Our wheel-control group tests how a lunar rover's wheels slip in loose soil. We need a four-wheeled rover prototype for our indoor sand field, with every wheel driven and steered on its own, so that we can run our own control software on it. We build and maintain it ourselves.

The load on each wheel must be logged as three forces and three torques while driving. All wheels must stay on the ground over rough terrain, and instruments on the roof should be disturbed less than the wheels are. The rover must turn on the spot and drive obliquely.

Fine, dry sand gets everywhere. People walk beside the machine, so it needs a stop button on board and another by radio, and no single fault in the stop may leave the wheels driven. It must hold still on the slope with its power off. A damaged wheel unit must come off without opening the electronics.

It runs on wheels that we hold in stock: 378 mm across the tyre, 125 mm wide, with six 9 mm holes on a 122 mm circle and a 94 mm centre hole.

| Need | Target or limit |
|---|---|
| Number a year | 2 |
| Length × width × height, wheels straight | at most 1,600 × 1,700 × 850 mm |
| Mass without payload | at most 90 kg |
| Payload on the roof | 10 kg |
| Speed | at least 0.25 m/s |
| Slope in sand, laden | 15° |
| Blocks under two diagonally opposite wheels, all four wheels still loaded | 300 mm |
| Roof pitch over ground that slopes under one side's wheels only | at most two thirds of that slope |
| Clearance under the body, level ground | at least 280 mm |
| Oblique driving | at least 60° either way |
| Supply and running time | 24 V, 3 h at a mean 200 W |

**Design reasoning**

I start with the weight, because every load follows from it. My sum of pieces and bought units comes to about 99 kg, still to be put on a scale. That is over the 90 kg limit, so I size everything for the heavier machine: 109 kg with payload, or 1,069 N. The worst stance is on two diagonal wheels, with 535 N on each. On firm floor I allow a friction of 0.8, so such a wheel can also take 428 N sideways.

**Four wheels on uneven ground**

Springs would keep the wheels down, but they would also add their own motion to the slip measurements. A rigid frame with one swinging axle keeps contact, but the body then follows the fixed axle fully. I choose a stiff beam along each side, pivoted at its middle, with a differential between the two. The body takes the mean angle of the beams, so it pitches half as much as one side alone.

The wheelbase is 1,040 mm. Two diagonal blocks of 300 mm tilt the beams by asin(300/1,040) = 17° in opposite senses, and I set the stops at 21°. If the rover ends up standing on two diagonal wheels, each stop carries 535 N × 0.52 m = 278 N m. A hardened 12 mm pin through each half-shaft meets two jaws on its bearing carrier, through polyurethane sleeves.

The differential is four bought mitre gears, module 3 with 25 teeth. The two pinions turn on bronze bushes round one pin. Each half-shaft runs in a 6205 that locates it and a 6006 that floats. The shaft is worst loaded at the hub's keyways, where it is 28 mm across: 535 N × 0.374 m and 428 N × 0.372 m of bending, with 278 N m of torsion, give about 275 MPa, before any notch factor. Quenched and tempered 42CrMo4 yields at 650 MPa or more, so it carries that once; fatigue at the notched keyways has to be worked out before release. The hub is pressed on over two keys, because the torque reverses and keys alone would work loose.

The beams are 60 × 40 × 3 mm 6061 tube. They also carry the corner cables, which an open channel would leave bare. At the hub's edge, bending is 535 N × 0.385 m over 9,130 mm³, or 23 MPa. The side load adds another 23, and with the wheel's offset it twists the tube with 321 N m, or 25 MPa. Together that is 63 MPa of the alloy's 240; the peak at the 30 mm lead holes has still to be calculated. Plates inside the tube back the thin walls at the hub and at the steering brackets.

**A wheel outboard of its steering axis**

I could put the steering axis over the middle of the tyre. The knuckle under the sensor would then have to reach above 378 mm instead of 261, which lifts beams and body by at least 117 mm and needs an arm round the tyre. Instead the steering unit stands beside the wheel, and the tyre's centre is 210 mm outboard of the axis. The price is that wheel thrust now turns the steering.

For the climb I need 1,069 N × sin 15° = 277 N, plus about 206 N for sand at a fifth of the weight. Four wheels at 25 N m on a 189 mm radius give 529 N. A 100 W gearmotor gives 0.45 N m, and a 100:1 strain wave set at 60% makes that 27 N m. The size 20 set is rated at 28. At 1,500 rpm the wheel turns at 15 rpm, or 0.297 m/s.

That rated thrust asks 25 × 210/189 = 28 N m of the steering. Its motor gives 0.52 N m, and 160:1 at 55% makes 46 N m, within the 47 of a size 25 set. The hard case is three wheels pushing the fourth against a rock. Unlimited, they could ask 135 N m before their tyres slip, more than the set's 123 N m peak. I therefore limit any three wheel drives to 90 N m together, which asks 100 N m of the steering. Above 110 N m at a force sensor the controller stops the wheels and closes that axis's brake, which holds 1 N m × 160 = 160 N m. A larger gear would avoid this dependence on software, but it would make four units bigger and heavier on a machine that is already overweight.

A six-axis sensor, 80 mm across, sits between steering output and knuckle, so all the wheel's load passes through it. Standing on two wheels with a full side slip, it sees 535 × 0.21 + 428 × 0.299 = 240 N m against a rating of 250. A crossed-roller bearing above it sees 251 N m, because its lever to the ground is longer. Its static rating has yet to be compared. In the wheel drive a 6206 and a 6006 carry the axle, so the gear takes no wheel load.

The steering works over ±70°, and a pin stops it at ±75°. Even there the tyre's square envelope clears the beam by 4 mm. Turning on the spot needs atan(520/485) = 47°.

**Body, wiring and stop**

The body is 790 × 600 × 260 mm: 2 mm aluminium panels on a screwed frame of milled bars and corner blocks, with a 4 mm floor. A welded box would be quicker to make, but it would warp, and every wall should come off for work on the electronics. The rear of the roof is a hinged hatch. Instruments come on their own plate, on standoffs that replace roof screws, and two cross bars carry them to the frame.

A 25.6 V, 30 Ah battery lies in the middle. Eight servo drives stand ahead of it, and the controller and computer behind. The motor leads leave the body through grommets and part at plugs by each corner. The sensor leads unplug at the sensors. The stop has two channels: one drops the motor contactor, the other the drives' safe-torque-off inputs and the brakes. The button on the rear wall and the radio receiver each open both, and either channel alone removes the torque.

Screws alone would not keep fine sand out of the body. The panels have 0.3 mm of play round their edges, and the six leads leave 726 mm² of each 38 mm cable grommet open. Neutral-cure silicone therefore fills the joints between bars and corner blocks, and beds the floor, walls and fixed lids. These panels are waxed first, so that they still come off. The hatch is waxed too, and closes on a bead that has cured under it with 0.5 mm shims at its rear edge. Foam strip, wound between and round the leads once they are all through, closes each cable grommet. Silicone closes the gap round the encoder's lead in the floor. None of the silicone is in the model yet.

At two rovers a year nothing repays a mould or a die. Sheet pieces are laser-cut, and bent where needed. Brackets and knuckles are milled from 7075, and round pieces are turned. Each strain wave seat is cut in one chucking with the bearing seat or motor pilot that it must run true to, except in the steering housing: its two seats open at opposite ends, so the second is trued to the first. Bearings are sealed, and lip seals close the steering and wheel drives.

Assembly starts with the differential and goes on to floor, lower frame, electronics, upper frame and walls. The beams follow, then the corners, which are bolted on and plugged in before their wheels go on. For service, a corner comes off with four M6 screws, reached through holes in the beam.

**Check against the brief**

- Size, wheels straight: met, 1,418 × 1,515 × 740 mm over tyres and antenna tips, within 1,600 × 1,700 × 850.
- Mass: missed, about 99 kg against 90. Steering units, half-shafts and frame are the places to save. Before any metal is cut, the 9 kg must come out there, or the wheel-control group must accept a heavier rover.
- Payload: met. All 98 N in the middle of one roof bar gives 20 MPa, where 6061-T6 yields at 240.
- Speed: met, 0.297 m/s against 0.25.
- Slope: 529 N against 483 N by calculation; the sand's resistance is my assumption, so to be tested. Holding with the power off: met, 13 N m needed per wheel and 60 from each brake.
- Diagonal blocks: met, 17° of 21°. The cable arches must be swept over the full range.
- Roof pitch: met, one half against two thirds.
- Clearance: met, 325 mm under the cross housing against 280.
- Oblique driving: met, 70° against 60°, with the corner leads still to be swept.
- Running time: met on rated capacity, 768 Wh / 200 W = 3.8 h against 3.
- Wheel loads: all six are measured, but the wheel motor's lead bypasses the sensor, which also has little in hand, 4%, in the worst slip. The lead's pull must be calibrated out, and the floor's friction measured: above 0.86 the sensor must be larger.
- Stop: two channels, to be tested with each fault in turn.
- Sand: bearings and drive outputs are sealed, silicone closes the body's panel joints, and foam its cable grommets. The 1 mm slots above the cross housing's cover, which lead to the rocker encoder, must be closed too, and the motors ordered dust-tight. Dust at the electronics is still to be tested, and the shut body's temperature measured in the same test.
- Wheel unit: met, it comes off with the body shut.
- Own software: the computer runs it; its commands to the drives, through the control board, are still to be defined and tested.
- Stock wheels: they fit, but only their bolts centre them, so they can sit 0.5 mm off centre.

The weak spot is the steering's protection. The current limits and the 110 N m trip live in software and must be proved before the first run. The model still lacks the 9 kg saving, the silicone and a seal for the slots above the cross housing's cover.

design.py (build123d, millimetres) builds the pieces and their assembly, and ends with product, the parts list, where each made piece names the folder of its shop programs. Its other words: bodies: what moves as one, the first standing still; joins: how the copies of a body hold; joints: a tree, each at 0 in the pose drawn; stops: copies that meet at the end of a range; couples: gears, screws, belts and cables; rolls: how it runs on the floor; cables: drawn only; order: each copy with the way it comes from, and how far; show: about six seconds of the product at work; along: threaded on before the wire is fixed; yearly: how many are made in a year; spec: the ratings, loads, sizes and flows of such a product; drives: what moves each axis; tools: tool points with their payload; tolerances: datums, sizes and fits that matter, by piece. Part 1 of 4:

FILE: design.py
"""Four-wheel-drive, four-wheel-steer lunar rover testbed on a rocker chassis. X forward, Y left, Z up."""

import math
from collections import defaultdict

from build123d import *
from build123d.topology import SkipClean


# ------------------------------------------------------------------ axes
AXLE_Z, PIVOT_Z = 189, 372
STEER_X, STEER_Y, WHEEL_OFFSET = 520, 485, 210
ROCKER_RANGE, STEER_RANGE, STEER_STOP, HATCH_RANGE = 21, 70, 75, 110

# Threads: pitch, clearance hole, cap head diameter, key
THREADS = {3: (0.5, 3.4, 5.5, 2.5), 4: (0.7, 4.5, 7, 3), 5: (0.8, 5.5, 8.5, 4), 6: (1, 6.6, 10, 5), 8: (1.25, 9, 13, 6)}
PITCH = {m: row[0] for m, row in THREADS.items()}
CLEAR = {m: row[1] for m, row in THREADS.items()}
CORE = {3: 2.5, 4: 3.3, 5: 4.2, 6: 5, 8: 6.8}
REAM_STOCK, REAM_RUN = 0.2, 0.6
LEAD_IN, GAP, FIT = 0.5, 0.1, 0.04  # chamfer on seats; play of a loose pilot or dowel; play of a close one
NIP, PRESS, H6 = 0.5, 0.03, 0.02  # gap under a cap, so that the ring behind it takes the clamp; interference of a hub; what a ground pilot is under size
SUNK_HEAD = 2.24 * 3  # ISO 10642, M3


def ring(count, circle, first=0.0):
    """Points evenly spaced on a circle of that diameter."""
    return [(circle / 2 * math.cos(a), circle / 2 * math.sin(a)) for a in (math.radians(first + 360 * k / count) for k in range(count))]


def mirrored(*points):
    """Each point in all four quadrants."""
    return sorted({(sx * x + 0, sy * y + 0) for x, y in points for sx in (-1, 1) for sy in (-1, 1)})


def drill_depth(m, thread):
    """Depth of the core hole under a blind thread."""
    return thread + 3 * PITCH[m]


# ------------------------------------------------------------------ body
BODY_L, BODY_W, BODY_H, BODY_Z = 790, 600, 260, 425
BODY_MID, BODY_TOP = BODY_Z + BODY_H / 2, BODY_Z + BODY_H
SHEET, PLATE, BEND_R = 2, 4, 2
BEAD, BEAD_R, BAR_LEG, BAR_WALL, SCREW_LINE = 8, 5, 20, 7, 14
BAR_SECTION = [(0, 0, BEAD_R), (BEAD, 0), (BEAD, SHEET), (BAR_LEG, SHEET), (BAR_LEG, BAR_LEG), (SHEET, BAR_LEG), (SHEET, BEAD), (0, BEAD)]
CORNER, CORNER_NEAR, CORNER_FAR, REBATE_R, CORNER_POCKET_R = 45, 23, 38, 3.5, 5.5
CORNER_HOLES = [(SCREW_LINE, CORNER_FAR), (CORNER_FAR, SCREW_LINE), (SCREW_LINE, CORNER_NEAR), (CORNER_NEAR, SCREW_LINE)]
# Each bar ends in a square tenon that lies inside its corner block, and is screwed to it under the panels
TENON_END, TENON_SCREW, BAR_PLAY, BAR_LAND, BAR_HOLLOW_R = 24, 30.5, 0.2, 10, 6.5
TENON_SCREWS = {"x": (SCREW_LINE, TENON_SCREW), "y": (TENON_SCREW, SCREW_LINE), "z": (SCREW_LINE, TENON_SCREW)}  # on the corner's three faces
PANEL_PLAY, HATCH_PLAY, PANEL_R, SEAM_X = 0.3, 0.5, 4, 130
PANEL_L, PANEL_W, PANEL_H = (size - 2 * (BEAD + PANEL_PLAY) for size in (BODY_L, BODY_W, BODY_H))
FLOOR_TOP, WALL_Y = BODY_Z + SHEET, BODY_W / 2 - SHEET
FLOOR_Z = FLOOR_TOP - PLATE
SEAM_LINE = 8
HANGER_X, HANGER_Y = SEAM_X - SEAM_LINE, BODY_W / 2 - SCREW_LINE  # screws that hang the roof bars under the side bars
# Edge bars: span between the corner blocks, screw stations on the wall leg and on the lid or floor leg, countersinks for the roof bars
SIDE_BAR = (BODY_L - 2 * CORNER, (-240, -120, 0, 120, 240), (-260, -160, -90, 90, 160, 260), (-HANGER_X, HANGER_X))
END_BAR = (BODY_W - 2 * CORNER, (-135, 0, 135), (-200, 0, 200), ())
POST = (BODY_H - 2 * CORNER, (0,), (0,), ())
STIFFENER, STIFFENER_HOLES = (20, BODY_H - 2 * BAR_LEG - 1, 5), [(0, -103), (0, 0), (0, 103)]
STIFFENER_X = (-143, 120)
ROOF_BAR, ROOF_STEP_Y, ROOF_STATIONS = (30, BODY_W - 2 * BAR_WALL - 2, 12), BODY_W / 2 - BAR_LEG - 0.5, (-265, -90, 90, 265)
ROOF_STEP = ROOF_BAR[2] - (BAR_WALL - SHEET)
ROOF_BAR_HOLES, ROOF_BAR_HANGERS = [(x, y) for x in (-SEAM_LINE, SEAM_LINE) for y in ROOF_STATIONS], [(HANGER_X - SEAM_X, s * HANGER_Y) for s in (-1, 1)]
HINGE_STATIONS, HINGE_LINE, HINGE_PITCH, HINGE_LEAF, HINGE_R = (-260, -87, 87, 260), 11, 18, (17, 30, 1.5), 3
HINGE_BAR_HOLES = [(0, y + s * HINGE_PITCH / 2) for y in HINGE_STATIONS for s in (-1, 1)]
HINGE_BAR_HANGERS = [(SEAM_X - HINGE_LINE - HANGER_X, s * HANGER_Y) for s in (-1, 1)]
FERRULE_HOLE, THUMB_LIFT = 5.6, 5  # the hatch's screws are captive, and serve as its knobs
GROMMET_Z, GROMMET_HOLE, PORT, PLUG_HOLE = 477, 45, (196, 533), 22
PLUGS = [(243, y) for y in (-209, 0, 209)]
MARKERS = [(370, -275), (370, 275), (0, -275), (0, 275), (0, 0), (-92, 131)]
INTERFACE_AT, INTERFACE_HOLES = (263, 565), [(-35, 0), (35, 0)]
RADIO_AT, RADIO_HOLES = (-272, 543), mirrored((35, 73.5))
ANTENNA_Z, ANTENNA_HOLE, CONTROL_HOLE = 625, 6.5, 22.5
SMA_D, SMA_PITCH = 6.35, 0.706  # SMA bulkhead socket, 1/4-36 UNS
ANTENNAS = {"Wi-Fi antenna": (-250, -172), "Stop antenna": (-63,), "Telemetry antenna": (172, 250)}
CONTROLS = {"Red lamp": (120, 545), "Green lamp": (-80, 545), "Charge socket": (230, 475), "Isolator": (120, 475),
            "Stop button": (-80, 475), "Network socket": (-200, 475)}


def wall_screws(length, stations):
    """Screws round a wall panel, from its centre."""
    x, z = length / 2, BODY_H / 2
    return mirrored(*((x - a, z - b) for a, b in CORNER_HOLES), *((s, z - SCREW_LINE) for s in stations), (x - SCREW_LINE, 0))


SIDE_SCREWS, END_SCREWS = wall_screws(BODY_L, SIDE_BAR[1]), wall_screws(BODY_W, END_BAR[1])
SIDE_STIFFENER_SCREWS = [(x, z) for x in STIFFENER_X for _, z in STIFFENER_HOLES]
SIDE_UNIT_SCREWS = [(at[0] + x, at[1] - BODY_MID + z) for at, holes in ((INTERFACE_AT, INTERFACE_HOLES), (RADIO_AT, RADIO_HOLES)) for x, z in holes]
RIM_SCREWS = mirrored(*((BODY_L / 2 - a, BODY_W / 2 - b) for a, b in CORNER_HOLES[:2]), *((x, BODY_W / 2 - SCREW_LINE) for x in SIDE_BAR[2]),
                      *((BODY_L / 2 - SCREW_LINE, y) for y in END_BAR[2]))
FLOOR_SCREWS = [p for p in RIM_SCREWS if abs(p[0]) > SEAM_X]
ROOF_SCREWS = [(SEAM_X + x, y) for x, y in ROOF_BAR_HOLES]
FRONT_LID_SCREWS = [p for p in RIM_SCREWS + ROOF_SCREWS if p[0] > SEAM_X]
MIDDLE_LID_SCREWS = [p for p in RIM_SCREWS + ROOF_SCREWS if abs(p[0]) < SEAM_X]
HINGE_SCREWS = [(-SEAM_X + HINGE_LINE, y) for _, y in HINGE_BAR_HOLES]
HATCH_SCREWS = [(-SEAM_X - HINGE_LINE, y) for _, y in HINGE_BAR_HOLES]
THUMB_SCREWS = [(SCREW_LINE - BODY_L / 2, y) for y in END_BAR[2]]

# ------------------------------------------------------------------ cross housing and differential, about the rocker axis
CASE_X, CASE_Y, CASE_TOP, CASE_LOW = 66, 64, FLOOR_Z - PIVOT_Z, -45
CASE_POCKET, CASE_POCKET_R, CASE_BORE, CASE_EDGE = (116, 100), 10.5, 82, 2
CASE_TOP_HOLES, CARRIER_HOLES = mirrored((57, 57)), mirrored((42, 35))
GEAR_MODULE, GEAR_TEETH, GEAR_FACE, GEAR_FRONT, GEAR_BACK, GEAR_HUB = 3, 25, 15, 28, 56, 44
SHAFT_D, SHAFT_END_D, SHAFT_MIDDLE_D, HUB_BORE, PIN_D, SHIM = 30, 25, 35, 28, 20, 2
KEY, KEY_SEAT, KEY_WAY = (8, 7), 4, 3.3  # DIN 6885 key, and the depth of its keyways in shaft and hub
B6006, B6205, B6206, CROSS_ROLLER = (30, 55, 13), (25, 52, 15), (30, 62, 16), (45, 70, 10)  # bore, outside, width
INNER_BEARING_Y = GEAR_BACK + SHIM
CARRIER_PLATE, CARRIER_R, CARRIER_END = (108, 86), 8, INNER_BEARING_Y + B6205[2] + 4
RETAINER_D, BEARING_LIP_D, RETAINER_HOLES, RETAINER_T = 80, 46, ring(4, 68, 45), 3
PIVOT_Y, PIVOT_T, PIVOT_BOSS_Y, PIVOT_RECESS_D, PIVOT_LIP_D, PIVOT_LIP = 298, 10, 268, 82, 40, 3
OUTER_BEARING_Y, FLOAT = PIVOT_Y - PIVOT_LIP - B6006[2], 1  # the 6205 locates each half-shaft; the 6006 floats in its seat
PIVOT_SEAT = (OUTER_BEARING_Y - FLOAT, OUTER_BEARING_Y + B6006[2] + FLOAT)
PIVOT_HALF = [(102, CASE_TOP), (102, 16, 12), (CASE_X + SHEET, -22, 12), (CASE_X + SHEET, CASE_LOW - SHEET, 4)]
PIVOT_OUTLINE = PIVOT_HALF + [(-x, *rest) for x, *rest in PIVOT_HALF[::-1]]
BULKHEAD = [(CASE_X, CASE_TOP), (CASE_X, CASE_LOW, 3), (-CASE_X, CASE_LOW, 3), (-CASE_X, CASE_TOP)]
PIVOT_TOP_HOLES, PIVOT_SIDE_Y = [(-52, 274), (52, 274)], 277
RIB_Y, RIB_T, RIB_BORE, RIB_TOP_X, ENCODER_HOLES = 158, 8, 40, (-45, 45), ring(2, 66)
COVER_L, COVER_ROWS, RIB_ROWS = 2 * (PIVOT_Y - PIVOT_T) - 0.6, (-23, 23), (-23, 0, 23)
COVER_HOLES = mirrored(*((y, z) for y in (CASE_TOP_HOLES[-1][1], PIVOT_SIDE_Y) for z in COVER_ROWS), *((RIB_Y, z) for z in RIB_ROWS))
# A cross pin in each shaft swings between two jaws on its bearing carrier; both ends strike at once, on buffer sleeves
STOP_Y, STOP_PIN, BUFFER_D, JAW_END, JAW_R = CARRIER_END + 12, (12, 120), 20, CARRIER_END + 23, 6.5
JAW_FLANK = [(x, x * math.tan(math.radians(ROCKER_RANGE)) + BUFFER_D / 2 / math.cos(math.radians(ROCKER_RANGE))) for x in (0, CARRIER_PLATE[0] / 2 + 2 * JAW_R)]
JAW_MOUTHS = [[(s * x, y, JAW_R) for x, y in JAW_FLANK + [(x, -y) for x, y in JAW_FLANK[::-1]]] for s in (-1, 1)]
HOUSING_SCREWS = CASE_TOP_HOLES + mirrored(*PIVOT_TOP_HOLES)
RIB_SCREWS = mirrored((RIB_TOP_X[1], RIB_Y))
# Two dowels each line up gear case, ribs and pivot plates on the floor
SMALL_DOWEL, DOWEL_SLIP = (4, 10), 4.05
FLOOR_DOWEL_HOLE, FLOOR_DOWEL_IN = SMALL_DOWEL[0] + GAP, SMALL_DOWEL[1] - PLATE
CASE_DOWELS, RIB_DOWEL_X, PIVOT_DOWELS = [(-35, -57), (35, 57)], (-25, 25), [(x, PIVOT_TOP_HOLES[0][1]) for x in (-30, 30)]
FLOOR_DOWELS = CASE_DOWELS + mirrored((RIB_DOWEL_X[1], RIB_Y), *PIVOT_DOWELS)
END_WASHER_D, END_WASHER_T = 32, 6
ENCODER_SEAT, ENCODER_COLLAR, ENCODER_SET, ENCODER_PLUG, FLOOR_HOLE = RIB_Y + RIB_T / 2, (43, 22), 18, (9, 36), 10
ENCODER_LEAD = (0, ENCODER_SEAT + ENCODER_PLUG[0])
THREAD_DEPTH = {3: 8, 4: 10, 5: 10, 6: 14, 8: 20}  # blind threads

# ------------------------------------------------------------------ rocker beams: x along, y outboard, z up
BEAM_L, BEAM_W, BEAM_H, BEAM_WALL, BEAM_R, BEAM_Y = 1140, 40, 60, 3, 1, 392
BEAM_IN, BEAM_OUT = BEAM_Y - BEAM_W / 2, BEAM_Y + BEAM_W / 2
HUB_SCREWS, ACCESS_D, CABLE_WINDOW = [(x, 0) for x in (-120, -60, 60, 120)], 28, (58, 48, 12)
LEAD_HOLE_X, LEAD_HOLE_D, END_HOLE_D, KEY_HOLE_D = 428, 30, 37, 11
BRACKET_HOLES, BRACKET_DOWELS, DOWEL_D, DOWEL_L = mirrored((31, 21)), [(-31, 0), (31, 0)], 5, 18
BEAM_END_HOLES, BEAM_DOWELS = (mirrored(*((STEER_X + x, z) for x, z in holes)) for holes in (BRACKET_HOLES, BRACKET_DOWELS))
STRAP_L, STRAP_W, STRAP_TIP = 620, 36, 12
STRAP_OUTLINE = [(STRAP_L / 2, STRAP_TIP / 2, 4), (STRAP_L / 2 - 80, STRAP_W / 2), (80 - STRAP_L / 2, STRAP_W / 2), (-STRAP_L / 2, STRAP_TIP / 2, 4)]
STRAP_OUTLINE += [(-x, -y, *r) for x, y, *r in STRAP_OUTLINE]
STRAP_SCREWS = mirrored(*((15 + 30 * k, 10) for k in range(8)), (260, 0), (295, 0))
HUB_PLATE, HUB_R, HUB_BOSS, HUB_PILOT = (270, 56, 14), 10, (50, 52), (40, 3)
HUB_NOSE = GAP - HUB_PILOT[1]
# The backing plates fill the beam's height, and two countersunk screws hold each in place before the joint is bolted
CENTRE_INSERT, END_INSERT, CENTRE_INSERT_SCREWS, END_INSERT_SCREWS = (270, 53, 6), (84, 53, 3), mirrored((90, 0)), mirrored((0, 18))
BEAM_INSERT_SCREWS = mirrored(*((STEER_X + x, z) for x, z in END_INSERT_SCREWS))
SHAFT_START, SHAFT_STOP = GEAR_FRONT + 0.5, BEAM_IN - HUB_NOSE - 0.9
SHAFT_SHOULDERS = (INNER_BEARING_Y + B6205[2], OUTER_BEARING_Y, OUTER_BEARING_Y + B6006[2] - NIP)
GEAR_KEY, HUB_KEY = (43, 25), (346, 50)  # station and length; the hub is pressed on, over two keys
KEYS = [(SHAFT_END_D, GEAR_KEY, 1), (HUB_BORE, HUB_KEY, 1), (HUB_BORE, HUB_KEY, -1)]  # shaft, key and side
# Turned pieces are listed as (outside, inside), each as (diameter, z) with a chamfer, or a fillet if negative
HALF_SHAFT = ([(SHAFT_END_D, SHAFT_START, 1), (SHAFT_END_D, SHAFT_SHOULDERS[0]), (SHAFT_MIDDLE_D, SHAFT_SHOULDERS[0], 1.5), (SHAFT_MIDDLE_D, SHAFT_SHOULDERS[1], 0.2),
               (SHAFT_D, SHAFT_SHOULDERS[1]), (SHAFT_D, SHAFT_SHOULDERS[2], LEAD_IN), (HUB_BORE + PRESS, SHAFT_SHOULDERS[2]), (HUB_BORE + PRESS, SHAFT_STOP, 1)], [])
SLEEVE_L = BEAM_IN - HUB_BOSS[1] - OUTER_BEARING_Y - B6006[2]
HUB_SLEEVE = ([(36, 0, 0.3), (36, SLEEVE_L, 0.3)], [(HUB_BORE + GAP, 0, LEAD_IN), (HUB_BORE + GAP, SLEEVE_L, LEAD_IN)])
PINION_PIN = ([(PIN_D - 0.02, -CASE_X + GAP, 1), (PIN_D - 0.02, CASE_X - GAP, 1)], [])
PINION_BUSH = ([(SHAFT_END_D - FIT, GEAR_FRONT, LEAD_IN), (SHAFT_END_D - FIT, GEAR_BACK), (36, GEAR_BACK), (36, INNER_BEARING_Y - GAP)],
               [(PIN_D + FIT, GEAR_FRONT, LEAD_IN), (PIN_D + FIT, INNER_BEARING_Y - GAP, LEAD_IN)])

# ------------------------------------------------------------------ drive trains: z = 0 on the circular spline, +z toward the output
FLEX_BOSS_T, FLEX_DOWEL_DEPTH, FLEX_MARGIN = 2.5, 7.5, 1  # the shaft's face is at least so much narrower than the flexspline's boss
MOTOR_D, MOTOR_PILOT, MOTOR_HOLES, MOTOR_SHAFT = 32, 18, ring(4, 26, 45), 8
STEER_MOTOR_L, WHEEL_MOTOR_L, MOTOR_LEAD, MOTOR_GLAND = 124, 112, 24, (15, 15)  # the gland's diameter, and its distance from the motor's end
ADAPTER_BOSS, ADAPTER_WALL, ADAPTER_ROOM, ADAPTER_RELIEF = 51, 5, 40, 1
NUT_GAP, NUT_T, NUT_RELIEF, NUT_EDGE, NUT_HOLE_D = 1, 4, 0.5, 0.3, 2.5


class Train:
    """A flat strain wave set with its motor adapter. The flexspline is screwed to the face of the output shaft, which bears on its boss alone:
    a thicker shaft steps back from the diaphragm. Behind it a ring nut, set with thread lock, clamps the bearings' inner rings."""

    def __init__(self, ratio, spline, flexspline, boss, motor_face, adapter, nut):
        self.ratio = ratio
        self.spline_d, self.spline_t, self.circle = spline
        self.flex_d, self.shaft_face, self.room = flexspline
        self.boss_d, self.pilot, self.flex_screw, flex_count, flex_circle = boss
        self.adapter_d, self.adapter_t, self.rim = adapter
        self.shaft_d, self.pitch, self.clamp_d, nut_d, nut_circle = nut
        self.motor_face, self.boss_z, self.nut_z = motor_face, self.shaft_face - FLEX_BOSS_T, self.shaft_face + NUT_GAP
        self.bearing_z = self.nut_z + NUT_T
        self.thread_end = self.bearing_z + 1.5 * self.pitch
        self.holes, self.nut_holes, self.flex_dowels = ring(12, self.circle, 15), ring(4, nut_circle), ring(2, flex_circle)
        self.flex_screws = [p for k, p in enumerate(ring(flex_count + 2, flex_circle)) if k % (flex_count // 2 + 1)]
        self.adapter = ([(ADAPTER_BOSS, motor_face, 1), (ADAPTER_BOSS, -self.adapter_t), (self.adapter_d, -self.adapter_t, LEAD_IN), (self.adapter_d, self.rim, LEAD_IN)],
                        [(MOTOR_PILOT, motor_face, LEAD_IN), (MOTOR_PILOT, motor_face + ADAPTER_WALL), (ADAPTER_ROOM, motor_face + ADAPTER_WALL),
                         (ADAPTER_ROOM, -ADAPTER_RELIEF, LEAD_IN), (self.room, -ADAPTER_RELIEF), (self.room, 0), (self.spline_d, 0), (self.spline_d, self.rim, LEAD_IN)])
        self.nut = ([(nut_d, self.nut_z, NUT_EDGE), (nut_d, self.bearing_z - NUT_RELIEF, NUT_EDGE), (self.clamp_d, self.bearing_z - NUT_RELIEF), (self.clamp_d, self.bearing_z)],
                    [(self.shaft_d, self.nut_z), (self.shaft_d, self.bearing_z)])
        self.face_d = min(self.shaft_d, self.boss_d - FLEX_MARGIN)
        step = [(self.face_d, self.shaft_face, NUT_EDGE), (self.face_d, self.nut_z)] if self.face_d < self.shaft_d else []
        self.thread_start = self.nut_z if step else self.shaft_face
        self.nose = [(self.pilot - H6, self.boss_z, LEAD_IN), (self.pilot - H6, self.shaft_face), *step, (self.shaft_d, self.thread_start, LEAD_IN)]
        self.seat = [(self.spline_d, self.rim + NIP, LEAD_IN), (self.spline_d, self.spline_t), (self.room, self.spline_t, LEAD_IN)]


# Size 20 at the wheels; size 25 at the steering, which takes the wheel's thrust on a longer lever than the tyre's radius
WHEEL_TRAIN = Train(ratio=100, spline=(70, 6, 62), flexspline=(51, 14, B6006[1]), boss=(32, 10, 4, 6, 22), motor_face=-22, adapter=(78, 4, 2), nut=(SHAFT_D, 0.75, 37, 46, 40))
STEER_TRAIN = Train(ratio=160, spline=(85, 7, 75), flexspline=(63, 17, 65), boss=(40, 14, 5, 8, 30), motor_face=-17, adapter=(91, 3, 2.5), nut=(CROSS_ROLLER[0], 1, 50, 60, 54))
WHEEL_TORQUE, STEER_TORQUE = {"rated": 25, "peak": 50}, {"rated": 45, "peak": 120}  # N m
PUSH_LIMIT = 90  # N m: the controller sets the wheel drives' current limits so that no three together give more

# ------------------------------------------------------------------ steering unit
STEER_Z = 350
BRACKET_W, BRACKET_LOW, BRACKET_NOSE, BRACKET_NOSE_H, BRACKET_BACK_T, BRACKET_WALL = 100, PIVOT_Z - BEAM_H / 2 - STEER_Z, 53, 18, 12, 3.5
BRACKET_BACK, BRACKET_FLOOR, BRACKET_POCKET_R, BRACKET_BORE = BEAM_OUT - STEER_Y, 7, 6.5, 52
BRACKET_BOSS, HOUSING_D, HOUSING_TAPER, CAP_D = (99, 22), 92, 5, 82  # the boss under the bracket, and how far down it reaches
ROLLER_Z, ROLLER_SHOULDER_D = STEER_TRAIN.bearing_z, 62
ROLLER_END, CAP_END, FLANGE_TOP, FLANGE_END, STEP_D = ROLLER_Z + CROSS_ROLLER[2], 39, 42, 51, 74
CAP_TOP = ROLLER_END - 2
HOUSING_END = CAP_TOP - NIP
STEERING_HOUSING = ([(HOUSING_D - GAP, STEER_TRAIN.rim + NIP, LEAD_IN), (HOUSING_D - GAP, BRACKET_BOSS[1]), (CAP_D, BRACKET_BOSS[1] + HOUSING_TAPER), (CAP_D, HOUSING_END, LEAD_IN)],
                    STEER_TRAIN.seat + [(STEER_TRAIN.room, STEER_TRAIN.nut_z), (ROLLER_SHOULDER_D, STEER_TRAIN.nut_z), (ROLLER_SHOULDER_D, ROLLER_Z),
                                        (CROSS_ROLLER[1], ROLLER_Z), (CROSS_ROLLER[1], HOUSING_END, LEAD_IN)])
# One dowel clocks spline, adapter and bracket on the housing; a second clocks the cap, whose own screws clamp the bearing
CAP_CIRCLE, CAP_SINK, CLOCK_D, STACK_DOWEL_L, CAP_DOWEL_L = 76, 10, 3, 20, 12
CAP_HOLES, CAP_DOWEL, STACK_DOWEL = [p for k, p in enumerate(ring(12, CAP_CIRCLE)) if k % 6], ring(1, CAP_CIRCLE, 180), ring(1, STEER_TRAIN.circle)
STACK_DOWEL_IN = STACK_DOWEL_L - BRACKET_FLOOR - STEER_TRAIN.spline_t
DUST_SEAL, DUST_SEAL_END = (50, 58, 4), CAP_END - 2  # a lip seal in the cap, behind the narrow gap over the flange
BEARING_CAP = ([(CAP_D, CAP_TOP, LEAD_IN), (CAP_D, CAP_END, LEAD_IN)],
               [(CROSS_ROLLER[1] + FIT, CAP_TOP, LEAD_IN), (CROSS_ROLLER[1] + FIT, ROLLER_END), (ROLLER_SHOULDER_D, ROLLER_END), (ROLLER_SHOULDER_D, ROLLER_END + 0.5),
                (DUST_SEAL[1], ROLLER_END + 0.5, LEAD_IN), (DUST_SEAL[1], DUST_SEAL_END), (DUST_SEAL[0] + 2, DUST_SEAL_END), (DUST_SEAL[0] + 2, CAP_END)])
STOP_R, STOP_DOWEL, STOP_SLOT, STOP_SINK = 32.7, (5, 12), (5.6, 3.5), 8.5
STOP_HOLE = STOP_DOWEL[0] - H6  # a press fit
STOP_SLOT_ANGLE = STEER_STOP - math.degrees((STOP_SLOT[0] - STOP_DOWEL[0]) / 2 / STOP_R)
SENSOR_D, SENSOR_H, SENSOR_PILOT, SENSOR_SPIGOT, SENSOR_SOCKET = 80, 32.5, 30, 2, (6, 14)  # how far the socket stands out, and how far down
SENSOR_PLUG, SENSOR_PLUG_IN, M8_PLUG = (10, 30), 5, (8, 1)  # M8 x 1 circular plug to IEC 61076-2-104
# The sensor's fixed ring is screwed to the flange from below, through its foot: with the knuckle off it comes away, and the gear stays closed
SENSOR_TOP_CIRCLE, SENSOR_FOOT_CIRCLE, SENSOR_RING_T, FLANGE_STEP = 64, 54, 8.5, CAP_END + 0.5
SENSOR_TOP_HOLES, SENSOR_FOOT_HOLES = ring(8, SENSOR_TOP_CIRCLE, 22.5), ring(4, SENSOR_FOOT_CIRCLE, 45)
SENSOR_TOP_DOWELS, SENSOR_FOOT_DOWELS, SENSOR_DOWEL_IN, BASE_DOWEL_L = ring(2, SENSOR_TOP_CIRCLE, -90), ring(2, SENSOR_FOOT_CIRCLE), 4, 14  # one of each pair is used
OUTPUT_FLANGE = (STEER_TRAIN.nose + [(CROSS_ROLLER[0], ROLLER_END), (DUST_SEAL[0], ROLLER_END, LEAD_IN), (DUST_SEAL[0], FLANGE_STEP), (STEP_D, FLANGE_STEP, 0.2), (STEP_D, FLANGE_TOP),
                                     (SENSOR_D, FLANGE_TOP, LEAD_IN), (SENSOR_D, FLANGE_END, LEAD_IN), (SENSOR_PILOT - FIT, FLANGE_END),
                                     (SENSOR_PILOT - FIT, FLANGE_END + SENSOR_SPIGOT, LEAD_IN)], [])

# ------------------------------------------------------------------ knuckle, about the crossing of steering axis and axle; y outboard
KNUCKLE_R, KNUCKLE_TOP, KNUCKLE_FACE, KNUCKLE_EDGE, KNUCKLE_CHIN = 61, 72, 38, -26, 26
KNUCKLE_WALL, KNUCKLE_ROOF, KNUCKLE_BACK, KNUCKLE_POCKET_R, KNUCKLE_BORE = 4, 8, 10, 10.5, 80
KNUCKLE_PILOT, KNUCKLE_HOLES = (84, 3), ring(6, 96, 30)
BASE_H = STEER_Z - FLANGE_END - SENSOR_H - AXLE_Z - KNUCKLE_TOP
SENSOR_BASE = ([(SENSOR_PILOT - FIT, -SENSOR_SPIGOT, LEAD_IN), (SENSOR_PILOT - FIT, 0), (SENSOR_D, 0, LEAD_IN), (SENSOR_D, BASE_H, LEAD_IN),
                (SENSOR_PILOT - FIT, BASE_H), (SENSOR_PILOT - FIT, BASE_H + SENSOR_SPIGOT, LEAD_IN)], [])

# ------------------------------------------------------------------ wheel drive and wheel
DRIVE_Y = 51
DRIVE_FACE, DRIVE_FLANGE, DRIVE_TUBE = KNUCKLE_FACE - DRIVE_Y, (112, 15), 90
MAIN_BEARING_Z, SEAL, SEAL_CAP_HOLES, SEAL_CAP_SINK = 72, (40, 58, 7), ring(6, 76), 4.5
MAIN_BEARING_END = MAIN_BEARING_Z + B6206[2]
FLOAT_BEARING_Z, DRIVE_END, SEAL_CAP_END = WHEEL_TRAIN.bearing_z, MAIN_BEARING_END - 4, MAIN_BEARING_END + 10
FLOAT_BEARING_END, DRIVE_NOSE = FLOAT_BEARING_Z + B6006[2], DRIVE_FACE - KNUCKLE_PILOT[1] + 0.3
DRIVE_HOUSING = ([(KNUCKLE_PILOT[0] - GAP, DRIVE_NOSE, LEAD_IN), (KNUCKLE_PILOT[0] - GAP, DRIVE_FACE), (DRIVE_FLANGE[0], DRIVE_FACE, LEAD_IN),
                  (DRIVE_FLANGE[0], DRIVE_FACE + DRIVE_FLANGE[1], 1.5), (DRIVE_TUBE, DRIVE_FACE + DRIVE_FLANGE[1], -4), (DRIVE_TUBE, DRIVE_END, LEAD_IN)],
                 [(WHEEL_TRAIN.adapter_d + 1, DRIVE_NOSE), (WHEEL_TRAIN.adapter_d + 1, WHEEL_TRAIN.rim + NIP)] + WHEEL_TRAIN.seat
                 + [(B6006[1], FLOAT_BEARING_END + FLOAT), (B6006[1] + 1, FLOAT_BEARING_END + FLOAT + 1.5),
                    (B6006[1] + 1, MAIN_BEARING_Z), (B6206[1], MAIN_BEARING_Z), (B6206[1], DRIVE_END, LEAD_IN)])
SEAL_CAP = ([(DRIVE_TUBE, DRIVE_END + NIP, LEAD_IN), (DRIVE_TUBE, SEAL_CAP_END, 1.5)],
            [(B6206[1] + FIT, DRIVE_END + NIP, LEAD_IN), (B6206[1] + FIT, MAIN_BEARING_END), (53, MAIN_BEARING_END), (53, SEAL_CAP_END - SEAL[2]),
             (SEAL[1], SEAL_CAP_END - SEAL[2]), (SEAL[1], SEAL_CAP_END, LEAD_IN)])
SPACER_L = MAIN_BEARING_Z - FLOAT_BEARING_END
BEARING_SPACER = ([(WHEEL_TRAIN.clamp_d, 0, LEAD_IN), (WHEEL_TRAIN.clamp_d, SPACER_L, LEAD_IN)], [(SHAFT_D + 0.2, 0, LEAD_IN), (SHAFT_D + 0.2, SPACER_L, LEAD_IN)])
RIM_T, RIM_BORE, RIM_BOLTS, BEAD_SEAT_R, RIM_FLANGE_R, RIM_HALF = 3, 94, ring(6, 122, 30), 101.2, 114, 44.5  # 8 x 3.5 inch rim; all as thick as its web
VALVE_R, VALVE_D, RIM_SHELF = 82.5, 8.5, 22
WHEEL_Z = WHEEL_OFFSET - DRIVE_Y
HUB_FACE = WHEEL_Z - RIM_T
HUB_D, HUB_T, HUB_WEB, HUB_SKIRT, HUB_SPIGOT, HUB_SINK = 140, 10, 15, 72, 22, 5.5
HUB_BOLTS, HUB_THREADS, HUB_SPARES, HUB_SPARE_D = ring(6, 50, 15), ring(12, 122), ring(4, 100, 45), 11
AXLE_FLANGE, AXLE_TIP, AXLE_TIP_HOLE = (64, 12), HUB_FACE + 8, (8, 10)
AXLE_SEAT = HUB_FACE - HUB_WEB
AXLE = (WHEEL_TRAIN.nose + [(SHAFT_D, MAIN_BEARING_END), (SEAL[0], MAIN_BEARING_END, 1), (SEAL[0], AXLE_SEAT - AXLE_FLANGE[1], -3),
                       (AXLE_FLANGE[0], AXLE_SEAT - AXLE_FLANGE[1], LEAD_IN), (AXLE_FLANGE[0], AXLE_SEAT, 1), (HUB_SPIGOT - FIT, AXLE_SEAT), (HUB_SPIGOT - FIT, AXLE_TIP, 1)], [])
WHEEL_HUB = ([(HUB_SKIRT, SEAL_CAP_END + 1, LEAD_IN), (HUB_SKIRT, HUB_FACE - HUB_T, -6), (HUB_D, HUB_FACE - HUB_T, 1), (HUB_D, HUB_FACE, LEAD_IN)],
             [(AXLE_FLANGE[0] + 1, SEAL_CAP_END + 1, LEAD_IN), (AXLE_FLANGE[0] + 1, AXLE_SEAT), (HUB_SPIGOT, AXLE_SEAT, LEAD_IN), (HUB_SPIGOT, HUB_FACE, LEAD_IN)])
TYRE_R, TYRE_W, TREAD_DEPTH, TREAD_PITCHES, SIPE = AXLE_Z, 125, 5, 42, 0.8  # only the main sipes are drawn
TYRE_BEAD_R = 99  # stretched onto the seat

# ------------------------------------------------------------------ leads at the corners
WHEEL_LEAD_D, STEER_LEAD_D, SENSOR_LEAD_D = 12, 10, 4
LEAD_PLUG, TIE_MOUNT, TIE_BRIDGE, TIE = (21, 50), (15, 15, 1.5), (10, 8, 4.5), (4, 1)
KNUCKLE_MOUNT, BRACKET_MOUNT = (0, 39), (-12, 358)  # y and z on the side walls; the bracket's z is from the ground
WHEEL_PLUG, STEER_PLUG = ((606, 402, 340), (5, 6, -12)), ((424, 430, 365), (-3, 8, -3))  # at the front left: where the plug starts, and its direction
SENSOR_PLUG_Z, SENSOR_LOOP_Z, STEER_LOOP_Z = STEER_Z - FLANGE_END - SENSOR_SOCKET[1], 225, 310  # the steering lead's loop hangs above the circle that the sensor's plug sweeps

# ------------------------------------------------------------------ battery, trays and boards
POST_H, BOARD_POST_H, BOARD_T = 15, 8, 1.6
TRAY_Z = FLOOR_TOP + POST_H
TRAY_TOP = TRAY_Z + PLATE
BATTERY, PAD_T, PAD_FITTED, PAD_X = (175, 300, 165), 6, 4.4, 69  # each strap squeezes two foam pads, drawn at their free thickness
BATTERY_POSTS, BATTERY_TRAY, BATTERY_LIP, BATTERY_STRAP_W = mirrored((108, 100)), (236, BATTERY[1] + 2), 25, 30
TRAY, TRAY_R, FRONT_TRAY_X, REAR_TRAY_X, TRAY_POSTS = (220, 440), 8, 255, -240, mirrored((98, 208), (98, 0))
SERVO, SERVO_HOLES, SERVO_PLUG_Z, SERVO_BUS_Y = (36, 84, 60), [(-14, -48), (14, 48)], 38, -20
SERVO_X, SERVO_Y = (-72, -24, 24, 72), 152
POWER_BOARD, POWER_HOLES = (180, 100), mirrored((85, 45), (0, 45))
POWER_INLETS, POWER_OUTLET_Y = [(-78, 9), (-78, -9)], 42  # plus and minus
CHOPPER_OUTLET, PRECHARGE_PLUG = (82, 0), (-48, 40)
CHOPPER, CHOPPER_AT, CHOPPER_HOLES, CHOPPER_SOCKET_Z = (160, 44, 30), (248, 250), mirrored((91, 0)), 15  # on the floor, which is its heat sink
CHOPPER_SCREWS = [(CHOPPER_AT[0] + x, CHOPPER_AT[1] + y) for x, y in CHOPPER_HOLES]
CONTROL_BOARD, CONTROL_HOLES, CONTROL_AT = (120, 104), mirrored((55, 47)), (25, -8)
CONTROL_PLUGS = {"supply": (-34, 33), "motor rail": (-40, 45), "contactor": (-14, 35), "left bus": (14, 33), "inertial sensor": (53, -24), "encoder": (53, 12),
                 "right bus": (36, -45), "computer": (-35, -45), "router": (-17, -46), "stop button": (-53, -28), "stop receiver": (-53, -9),
                 "green lamp": (-53, 9), "red lamp": (-53, 21)}
MAIN_LEAD_D, BUS_LEAD_D = 7, 4
MAIN_MOUNT, BUS_MOUNTS = (104, 26), ((-55, 55), TRAY_Z + 15)  # ties on the battery tray: x and y on its ledge; x and z on its lips
ROUTER_INLET = 10
SOCKET, UNIT_DEPTH, INTERFACE_H, RADIO_H, RADIO_SOCKETS, POLES = (12, 5), 30, 60, 167, (-20, 40, 60), [(-55, 135), (55, 135)]
# Units on the rear tray: place, size of the case, distance between its two screws
REAR_UNITS = {"Computer": ((0, -145), (130, 100, 45), 144), "Inertial sensor": ((80, 70), (30, 40, 24), 42), "Stop receiver": ((-68, -35), (30, 60, 30), 42),
              "Contactor": ((40, 170), (44, 44, 55), 58), "Main fuse": ((20, 100), (56, 26, 28), 70),
              "Charge fuse": ((-5, 64), (40, 20, 24), 52), "Logic fuse": ((-45, 200), (40, 20, 24), 52)}
UNIT_SOCKETS = {"Computer": [("y", 1, (-10, 28)), ("x", -1, (-40, 28)), ("y", -1, (0, 28)), ("x", 1, (25, 28))], "Inertial sensor": [("z", 1, (0, 0))],
                "Stop receiver": [("z", 1, (0, 10)), ("z", 1, (0, -15))], "Contactor": [("y", -1, (0, 44))]}  # face, side and place
STUD_X, STUD_R, STUD_H = 13, 4, 8
FRONT_TRAY_THREADS = [(x + a, s * SERVO_Y + b) for x in SERVO_X for s in (-1, 1) for a, b in SERVO_HOLES] + POWER_HOLES
REAR_UNIT_SCREWS = [(x + s * span / 2, y) for (x, y), _, span in REAR_UNITS.values() for s in (-1, 1)]
REAR_BOARD_POSTS = [(CONTROL_AT[0] + x, CONTROL_AT[1] + y) for x, y in CONTROL_HOLES]
GRIP_AT, GRIP_BORE, GRIP_WALL, GRIP_Z, GRIP_HOLES = (48, 253), 26, 6, GROMMET_Z - FLOOR_TOP, [(-12, 0), (12, 0)]
GRIP_LAYERS, GRIP_RUN = {WHEEL_LEAD_D: 4, STEER_LEAD_D: -7, SENSOR_LEAD_D: 11}, 25  # each pair of leads above the clamp's centre; their straight run into it
BUNDLE_TIE_Y = 322  # the tie outside each grommet
GROMMET_BORE, GROMMET_LEADS = 38, {WHEEL_LEAD_D: (6.5, 5), STEER_LEAD_D: (5.5, -7), SENSOR_LEAD_D: (2.5, 14)}  # where each pair of leads passes, from the grommet's centre
GRIPS = [(GRIP_AT[0], s * GRIP_AT[1]) for s in (-1, 1)]
GRIP_SCREWS = [(x + a, y + b) for x, y in GRIPS for a, b in GRIP_HOLES]
FLOOR_POSTS = BATTERY_POSTS + [(at + x, y) for at in (FRONT_TRAY_X, REAR_TRAY_X) for x, y in TRAY_POSTS]

LOW = (Align.CENTER, Align.CENTER, Align.MIN)
HIGH = (Align.CENTER, Align.CENTER, Align.MAX)


# ================================================================== sketches and features that several pieces share
def outline(points):
    """A closed outline as (start, end, centre or None) segments. A point's third value is a chamfer, or a fillet if negative."""
    corners = []
    for before, (x, y, *size), after in zip(points[-1:] + points, points, points[1:] + points[:1]):
        here = Vector(x, y)
        a, b = ((Vector(*other[:2]) - here).normalized() for other in (before, after))
        half = math.radians(a.get_angle(b)) / 2
        if size and size[0] < 0:
            run = -size[0] / math.tan(half)
            corners.append((here + a * run, here + b * run, here + (a + b).normalized() * (-size[0] / math.sin(half))))
        else:
            corners.append((here + a * sum(size), here + b * sum(size), None))
    segments = [s for c, nxt in zip(corners, corners[1:] + corners[:1]) for s in (c, (c[1], nxt[0], None))]
    return [tuple(None if p is None else (p.X, p.Y) for p in s) for s in segments if (s[0] - s[1]).length > 1e-6]


def rounded(points):
    """An outline whose points carry a corner radius."""
    return outline([(x, y, *(-r for r in radius)) for x, y, *radius in points])


def oblong(x0, x1, y0, y1, radius=0):
    """A rectangle with round corners."""
    return rounded([(x, y, radius) for x, y in ((x0, y0), (x1, y0), (x1, y1), (x0, y1))])


def centred(length, width, radius=0):
    return oblong(-length / 2, length / 2, -width / 2, width / 2, radius)


def half_section(profile):
    """The outline of a turned piece, as (radius, z)."""
    outside, inside = profile
    return outline([(d / 2, *rest) for d, *rest in outside + (inside[::-1] or [(0, outside[-1][1]), (0, outside[0][1])])])


def sketch(segments, plane=Plane.XY):
    with BuildSketch(plane) as s:
        with BuildLine():
            for start, end, centre in segments:
                if centre:
                    c, r = Vector(centre), math.dist(start, centre)
                    ThreePointArc(start, c + (Vector(start) + Vector(end) - c * 2).normalized() * r, end)
                else:
                    Line(start, end)
        make_face()
    return s.sketch


def turn(profile):
    revolve(sketch(half_section(profile), Plane.XZ), Axis.Z)


def face(axis, at, way):
    """The plane of a face that looks along +axis or -axis, with its two other coordinates in the order x, y, z."""
    def place(u, v):
        spot, normal = {"x": ((at, u, v), (way, 0, 0)), "y": ((u, at, v), (0, way, 0)), "z": ((u, v, at), (0, 0, way))}[axis]
        return Plane(origin=spot, z_dir=normal).location
    return place


def holes(on, points, d, depth):
    with Locations(*(on(*p) for p in points)):
        Cylinder(d / 2, depth, align=HIGH, mode=Mode.SUBTRACT)


def tapped(on, points, m, thread=None):
    """Blind threads, with the core hole under them."""
    thread = thread or THREAD_DEPTH[m]
    holes(on, points, m, thread)
    holes(on, points, CORE[m], drill_depth(m, thread))


def reamed(on, points, d, depth):
    """Blind dowel holes, with the pilot hole under them."""
    holes(on, points, d, depth)
    holes(on, points, d - REAM_STOCK, depth + REAM_RUN)


def seat(on, d, depth):
    """A bore on the origin of a face, with its lead-in."""
    holes(on, [(0, 0)], d, depth)
    with Locations(on(0, 0)):
        Cone(d / 2, d / 2 + LEAD_IN, LEAD_IN, align=HIGH, mode=Mode.SUBTRACT)


def sunk(on, points, m, sink, depth):
    """Counterbored clearance holes for cap screws."""
    holes(on, points, CLEAR[m], depth)
    holes(on, points, sink_d(m), sink)


def countersunk(on, points, depth):
    """Clearance holes for countersunk M3 screws."""
    holes(on, points, CLEAR[3], depth)
    with Locations(*(on(*p) for p in points)):
        Cone(CLEAR[3] / 2, SUNK_HEAD / 2, (SUNK_HEAD - CLEAR[3]) / 2, align=HIGH, mode=Mode.SUBTRACT)


def sink_d(m):
    return {3: 6, 4: 8, 5: 10}[m]


def flat_piece(edge, thickness, cuts):
    """A plate on z = 0 with round holes, given as (diameter, points)."""
    with BuildPart() as p:
        extrude(sketch(edge), thickness, dir=(0, 0, 1))
        for d, points in cuts:
            holes(face("z", thickness, 1), points, d, thickness)
    return p.part


def round_piece(profile):
    with BuildPart() as p:
        turn(profile)
    return p.part


def tube(outside, bore, z0, z1):
    return ([(outside, z0), (outside, z1)], [(bore, z0), (bore, z1)] if bore else [])


# ================================================================== body
SIDE_PANEL = (centred(PANEL_L, PANEL_H, PANEL_R), SHEET,
              [(CLEAR[3], SIDE_SCREWS + SIDE_STIFFENER_SCREWS), (CLEAR[4], SIDE_UNIT_SCREWS), (GROMMET_HOLE, [(0, GROMMET_Z - BODY_MID)])])
FRONT_PANEL = (centred(PANEL_W, PANEL_H, PANEL_R), SHEET, [(CLEAR[3], END_SCREWS), (GROMMET_HOLE, [(PORT[0], PORT[1] - BODY_MID)])])
REAR_PANEL = (centred(PANEL_W, PANEL_H, PANEL_R), SHEET,
              [(CLEAR[3], END_SCREWS), (ANTENNA_HOLE, [(y, ANTENNA_Z - BODY_MID) for row in ANTENNAS.values() for y in row]),
               (CONTROL_HOLE, [(y, z - BODY_MID) for y, z in CONTROLS.values()])])


def end_lid_edge(way, play=0):
    seam, end, y = way * (SEAM_X + PANEL_PLAY + play), way * (PANEL_L / 2 - play), PANEL_W / 2 - play
    return rounded([(seam, -y, 1), (end, -y, PANEL_R), (end, y, PANEL_R), (seam, y, 1)])


FRONT_LID = (end_lid_edge(1), SHEET, [(CLEAR[3], FRONT_LID_SCREWS), (PLUG_HOLE, PLUGS)])
MIDDLE_LID = (centred(2 * (SEAM_X - PANEL_PLAY), PANEL_W, 1), SHEET, [(CLEAR[3], MIDDLE_LID_SCREWS + HINGE_SCREWS)])
HATCH = (end_lid_edge(-1, HATCH_PLAY), SHEET, [(CLEAR[3], HATCH_SCREWS), (FERRULE_HOLE, THUMB_SCREWS)])
FLOOR = (centred(PANEL_L, PANEL_W, PANEL_R), PLATE,
         [(CLEAR[3], FLOOR_SCREWS), (CLEAR[4], RIB_SCREWS + FLOOR_POSTS), (CLEAR[6], HOUSING_SCREWS), (FLOOR_HOLE, [ENCODER_LEAD]),
          (4, GRIP_SCREWS + CHOPPER_SCREWS), (FLOOR_DOWEL_HOLE, FLOOR_DOWELS)])


def make_side_panel():
    return flat_piece(*SIDE_PANEL)


def make_front_panel():
    return flat_piece(*FRONT_PANEL)


def make_rear_panel():
    return flat_piece(*REAR_PANEL)


def make_front_lid():
    return flat_piece(*FRONT_LID)


def make_middle_lid():
    return flat_piece(*MIDDLE_LID)


def make_hatch():
    return flat_piece(*HATCH)


def make_floor():
    return flat_piece(*FLOOR)


def bar_ends(span):
    """From an edge bar's middle to its shoulders, to its tenon screws and to its tips."""
    return span / 2 - BAR_PLAY, span / 2 + CORNER - TENON_SCREW, span / 2 + CORNER - TENON_END


def bar_hollow(span):
    return oblong(BAR_WALL, BAR_LEG + BAR_HOLLOW_R + 1, BAR_LAND - span / 2, span / 2 - BAR_LAND, BAR_HOLLOW_R)


def edge_bar(span, wall_stations, lid_stations, hangers):
    """A square bar along z, rebated and hollowed to an angle; the wall lies on its face x = SHEET, the lid or floor on y = SHEET."""
    shoulder, screw, tip = bar_ends(span)
    with BuildPart() as p:
        extrude(sketch(rounded(BAR_SECTION)), shoulder, both=True)
        extrude(sketch(oblong(BAR_WALL, BAR_LEG, BAR_WALL, BAR_LEG)), tip, both=True)
        extrude(sketch(bar_hollow(span), Plane.XZ.offset(-BAR_WALL)), BAR_LEG, dir=(0, 1, 0), mode=Mode.SUBTRACT)
        for axis, stations, way in (("x", wall_stations, -1), ("y", lid_stations, 1)):
            holes(face(axis, SHEET, -1), [(SCREW_LINE, z) for z in stations], 3, BAR_WALL - SHEET)
            tapped(face(axis, BAR_WALL, -1), [(SCREW_LINE, way * screw)], 3)
        if hangers:
            countersunk(face("y", SHEET, -1), [(SCREW_LINE, z) for z in hangers], BAR_WALL - SHEET)
    return p.part


def make_side_bar():
    return edge_bar(*SIDE_BAR)


def make_end_bar():
    return edge_bar(*END_BAR)


def make_post():
    return edge_bar(*POST)


CORNER_HOLLOW, CORNER_REBATE = (oblong(start, CORNER + 10, start, CORNER + 10, r) for start, r in ((BAR_WALL, CORNER_POCKET_R), (BEAD, REBATE_R)))


def make_corner_block():
    """Hollowed from two sides, which leaves its inside edges square where the tenons lie."""
    with BuildPart() as p:
        Box(CORNER, CORNER, CORNER, align=Align.MIN)
        fillet([e for e in p.edges() if sum(e.center()) < CORNER], BEAD_R)
        for plane in (Plane.XY, Plane.YZ):
            extrude(sketch(CORNER_HOLLOW, plane.offset(BAR_WALL)), CORNER, dir=plane.z_dir, mode=Mode.SUBTRACT)
        for axis, plane in (("z", Plane.XY), ("x", Plane.YZ), ("y", Plane.ZX)):
            extrude(sketch(CORNER_REBATE, plane), SHEET, dir=plane.z_dir, mode=Mode.SUBTRACT)
            holes(face(axis, SHEET, -1), CORNER_HOLES, 3, BAR_WALL)
            countersunk(face(axis, SHEET, -1), [TENON_SCREWS[axis]], BAR_WALL)
    return p.part

def make_wall_stiffener():
    return flat_piece(centred(*STIFFENER[:2]), STIFFENER[2], [(3, STIFFENER_HOLES)])


def cross_bar(points, hangers):
    """A bar across the roof; its stepped ends lie under the side bars."""
    width, length, thickness = ROOF_BAR
    with BuildPart() as p:
        Box(width, length, ROOF_STEP, align=LOW)
        Box(width, 2 * ROOF_STEP_Y, thickness, align=LOW)
        holes(face("z", thickness, 1), points + hangers, 3, thickness)
    return p.part


def make_roof_bar():
    return cross_bar(ROOF_BAR_HOLES, ROOF_BAR_HANGERS)


def make_hinge_bar():
    return cross_bar(HINGE_BAR_HOLES, HINGE_BAR_HANGERS)


# ================================================================== cross housing and differential
def make_gear_case():
    with BuildPart() as p:
        with Locations((0, 0, CASE_LOW)):
            Box(2 * CASE_X, 2 * CASE_Y, CASE_TOP - CASE_LOW, align=LOW)
        chamfer(p.edges().filter_by(Axis.Y).group_by(Axis.Z)[0], CASE_EDGE)
        extrude(sketch(centred(*CASE_POCKET, CASE_POCKET_R)), CASE_TOP, both=True, mode=Mode.SUBTRACT)
        seat(face("x", CASE_X, 1), PIN_D, 2 * CASE_X)
        tapped(face("z", CASE_TOP, 1), CASE_TOP_HOLES, 6)
        reamed(face("z", CASE_TOP, 1), CASE_DOWELS, SMALL_DOWEL[0], FLOOR_DOWEL_IN)
        for way in (-1, 1):
            seat(face("y", way * CASE_Y, way), CASE_BORE, CASE_Y)
            holes(face("y", way * CASE_Y, way), CARRIER_HOLES, 6, CASE_Y - CASE_POCKET[1] / 2)
            tapped(face("x", way * CASE_X, way), mirrored((CASE_TOP_HOLES[-1][1], COVER_ROWS[1])), 4)
    return p.part


# Pieces on a half-shaft have its axis as z, measured from the rover's centre plane, and y up
def make_bearing_carrier():
    with BuildPart() as p:
        extrude(sketch(centred(*CARRIER_PLATE, CARRIER_R), Plane.XY.offset(CASE_Y)), JAW_END - CASE_Y, dir=(0, 0, 1))
        turn(([(CASE_BORE - FIT, INNER_BEARING_Y + NIP, LEAD_IN), (CASE_BORE - FIT, CASE_Y)], []))
        inner = face("z", INNER_BEARING_Y, -1)
        holes(inner, [(0, 0)], B6205[1], B6205[2])
        holes(inner, [(0, 0)], BEARING_LIP_D, JAW_END)
        chamfer([e for e in p.edges().group_by(Axis.Z)[0] if e.radius < CASE_BORE / 3], LEAD_IN)
        tapped(face("z", INNER_BEARING_Y + NIP, -1), RETAINER_HOLES, 4)
        holes(face("z", JAW_END, 1), CARRIER_HOLES, CLEAR[6], JAW_END - CASE_Y)
        for mouth in JAW_MOUTHS:
            extrude(sketch(rounded(mouth), Plane.XY.offset(CARRIER_END)), JAW_END - CARRIER_END, dir=(0, 0, 1), mode=Mode.SUBTRACT)
    return p.part


def make_pivot_plate():
    with BuildPart() as p:
        extrude(sketch(rounded(PIVOT_OUTLINE), Plane.XY.offset(PIVOT_Y)), PIVOT_T, dir=(0, 0, -1))
        extrude(sketch(rounded(BULKHEAD), Plane.XY.offset(PIVOT_BOSS_Y)), PIVOT_Y - PIVOT_T - PIVOT_BOSS_Y, dir=(0, 0, 1))
        revolve(sketch(half_section(([(PIVOT_RECESS_D, PIVOT_BOSS_Y), (PIVOT_RECESS_D, PIVOT_SEAT[0]), (B6006[1], PIVOT_SEAT[0], LEAD_IN),
                                      (B6006[1], PIVOT_SEAT[1]), (PIVOT_LIP_D, PIVOT_SEAT[1]), (PIVOT_LIP_D, PIVOT_Y)], [])), Plane.XZ), Axis.Z, mode=Mode.SUBTRACT)
        holes(face("z", PIVOT_Y, 1), RETAINER_HOLES, 4, PIVOT_Y - PIVOT_SEAT[0])
        tapped(face("y", CASE_TOP, 1), PIVOT_TOP_HOLES, 6)
        holes(face("y", CASE_TOP, 1), PIVOT_DOWELS, SMALL_DOWEL[0], FLOOR_DOWEL_IN)
        for way in (-1, 1):
            tapped(face("x", way * CASE_X, way), [(y, PIVOT_SIDE_Y) for y in COVER_ROWS], 4)
    return p.part


def make_rib():
    with BuildPart() as p:
        extrude(sketch(rounded(BULKHEAD)), RIB_T, dir=(0, 0, 1))
        holes(face("z", RIB_T, 1), [(0, 0)], RIB_BORE, RIB_T)
        holes(face("z", RIB_T, 1), ENCODER_HOLES, 3, RIB_T)
        tapped(face("y", CASE_TOP, 1), [(x, RIB_T / 2) for x in RIB_TOP_X], 4)
        holes(face("y", CASE_TOP, 1), [(x, RIB_T / 2) for x in RIB_DOWEL_X], SMALL_DOWEL[0], FLOOR_DOWEL_IN)
        for way in (-1, 1):
            tapped(face("x", way * CASE_X, way), [(y, RIB_T / 2) for y in RIB_ROWS], 4)
    return p.part


def bent_section(line):
    """The section of sheet bent along a line of (u, v) corners; the metal lies to the right of it."""
    points, ways = [Vector(p) for p in line], [(Vector(b) - Vector(a)).normalized() for a, b in zip(line, line[1:])]
    near, far = [], []
    for point, a, b in zip(points, ways[:1] + ways, ways + ways[-1:]):
        left = a.cross(b).Z
        out = (Vector(a.Y, -a.X) + Vector(b.Y, -b.X)) * (SHEET if left else SHEET / 2)
        radii = (BEND_R, BEND_R + SHEET) if left > 0 else (BEND_R + SHEET, BEND_R) if left < 0 else (0, 0)
        near.append((point.X, point.Y, radii[0]))
        far.append((point.X + out.X, point.Y + out.Y, radii[1]))
    return rounded(near + far[::-1])


COVER_LINE = [(-CASE_X, CASE_TOP - 1), (-CASE_X, CASE_LOW), (CASE_X, CASE_LOW), (CASE_X, CASE_TOP - 1)]


def make_housing_cover():
    with BuildPart() as p:
        extrude(sketch(bent_section(COVER_LINE), Plane.XZ), COVER_L / 2, both=True)
        holes(face("x", CASE_X + SHEET, 1), COVER_HOLES, CLEAR[4], 2 * (CASE_X + SHEET))
    return p.part


def make_half_shaft():
    with BuildPart() as p:
        turn(HALF_SHAFT)
        for d, (z, length), way in KEYS:
            with BuildSketch(Plane.XZ.offset(way * (KEY_SEAT - d / 2))):
                with Locations((0, z)):
                    SlotOverall(length, KEY[0], rotation=90)
            extrude(amount=-way * 2 * KEY_SEAT, mode=Mode.SUBTRACT)
        holes(face("x", SHAFT_MIDDLE_D, 1), [(0, STOP_Y)], STOP_PIN[0], 2 * SHAFT_MIDDLE_D)
        tapped(face("z", SHAFT_START, -1), [(0, 0)], 8)
        tapped(face("z", SHAFT_STOP, 1), [(0, 0)], 8)
    return p.part


def make_hub_sleeve():
    return round_piece(HUB_SLEEVE)


def make_pinion_pin():
    return round_piece(PINION_PIN)


def make_pinion_bush():
    return round_piece(PINION_BUSH)


def disc(d):
    return centred(d, d, d / 2)


RETAINER = (disc(RETAINER_D), RETAINER_T, [(CLEAR[4], RETAINER_HOLES), (BEARING_LIP_D, [(0, 0)])])
END_WASHER = (disc(END_WASHER_D), END_WASHER_T, [(CLEAR[8], [(0, 0)])])
GEAR_SHIM = (disc(END_WASHER_D), SHIM, [(SHAFT_END_D + 0.4, [(0, 0)])])


def make_gear_shim():
    return flat_piece(*GEAR_SHIM)


def make_bearing_retainer():
    return flat_piece(*RETAINER)


def make_end_washer():
    return flat_piece(*END_WASHER)


def keyway(bore, z0, z1, way=1):
    with Locations((0, way * (bore / 2 + KEY_WAY) / 2, z0)):
        Box(KEY[0], bore / 2 + KEY_WAY, z1 - z0, align=LOW, mode=Mode.SUBTRACT)
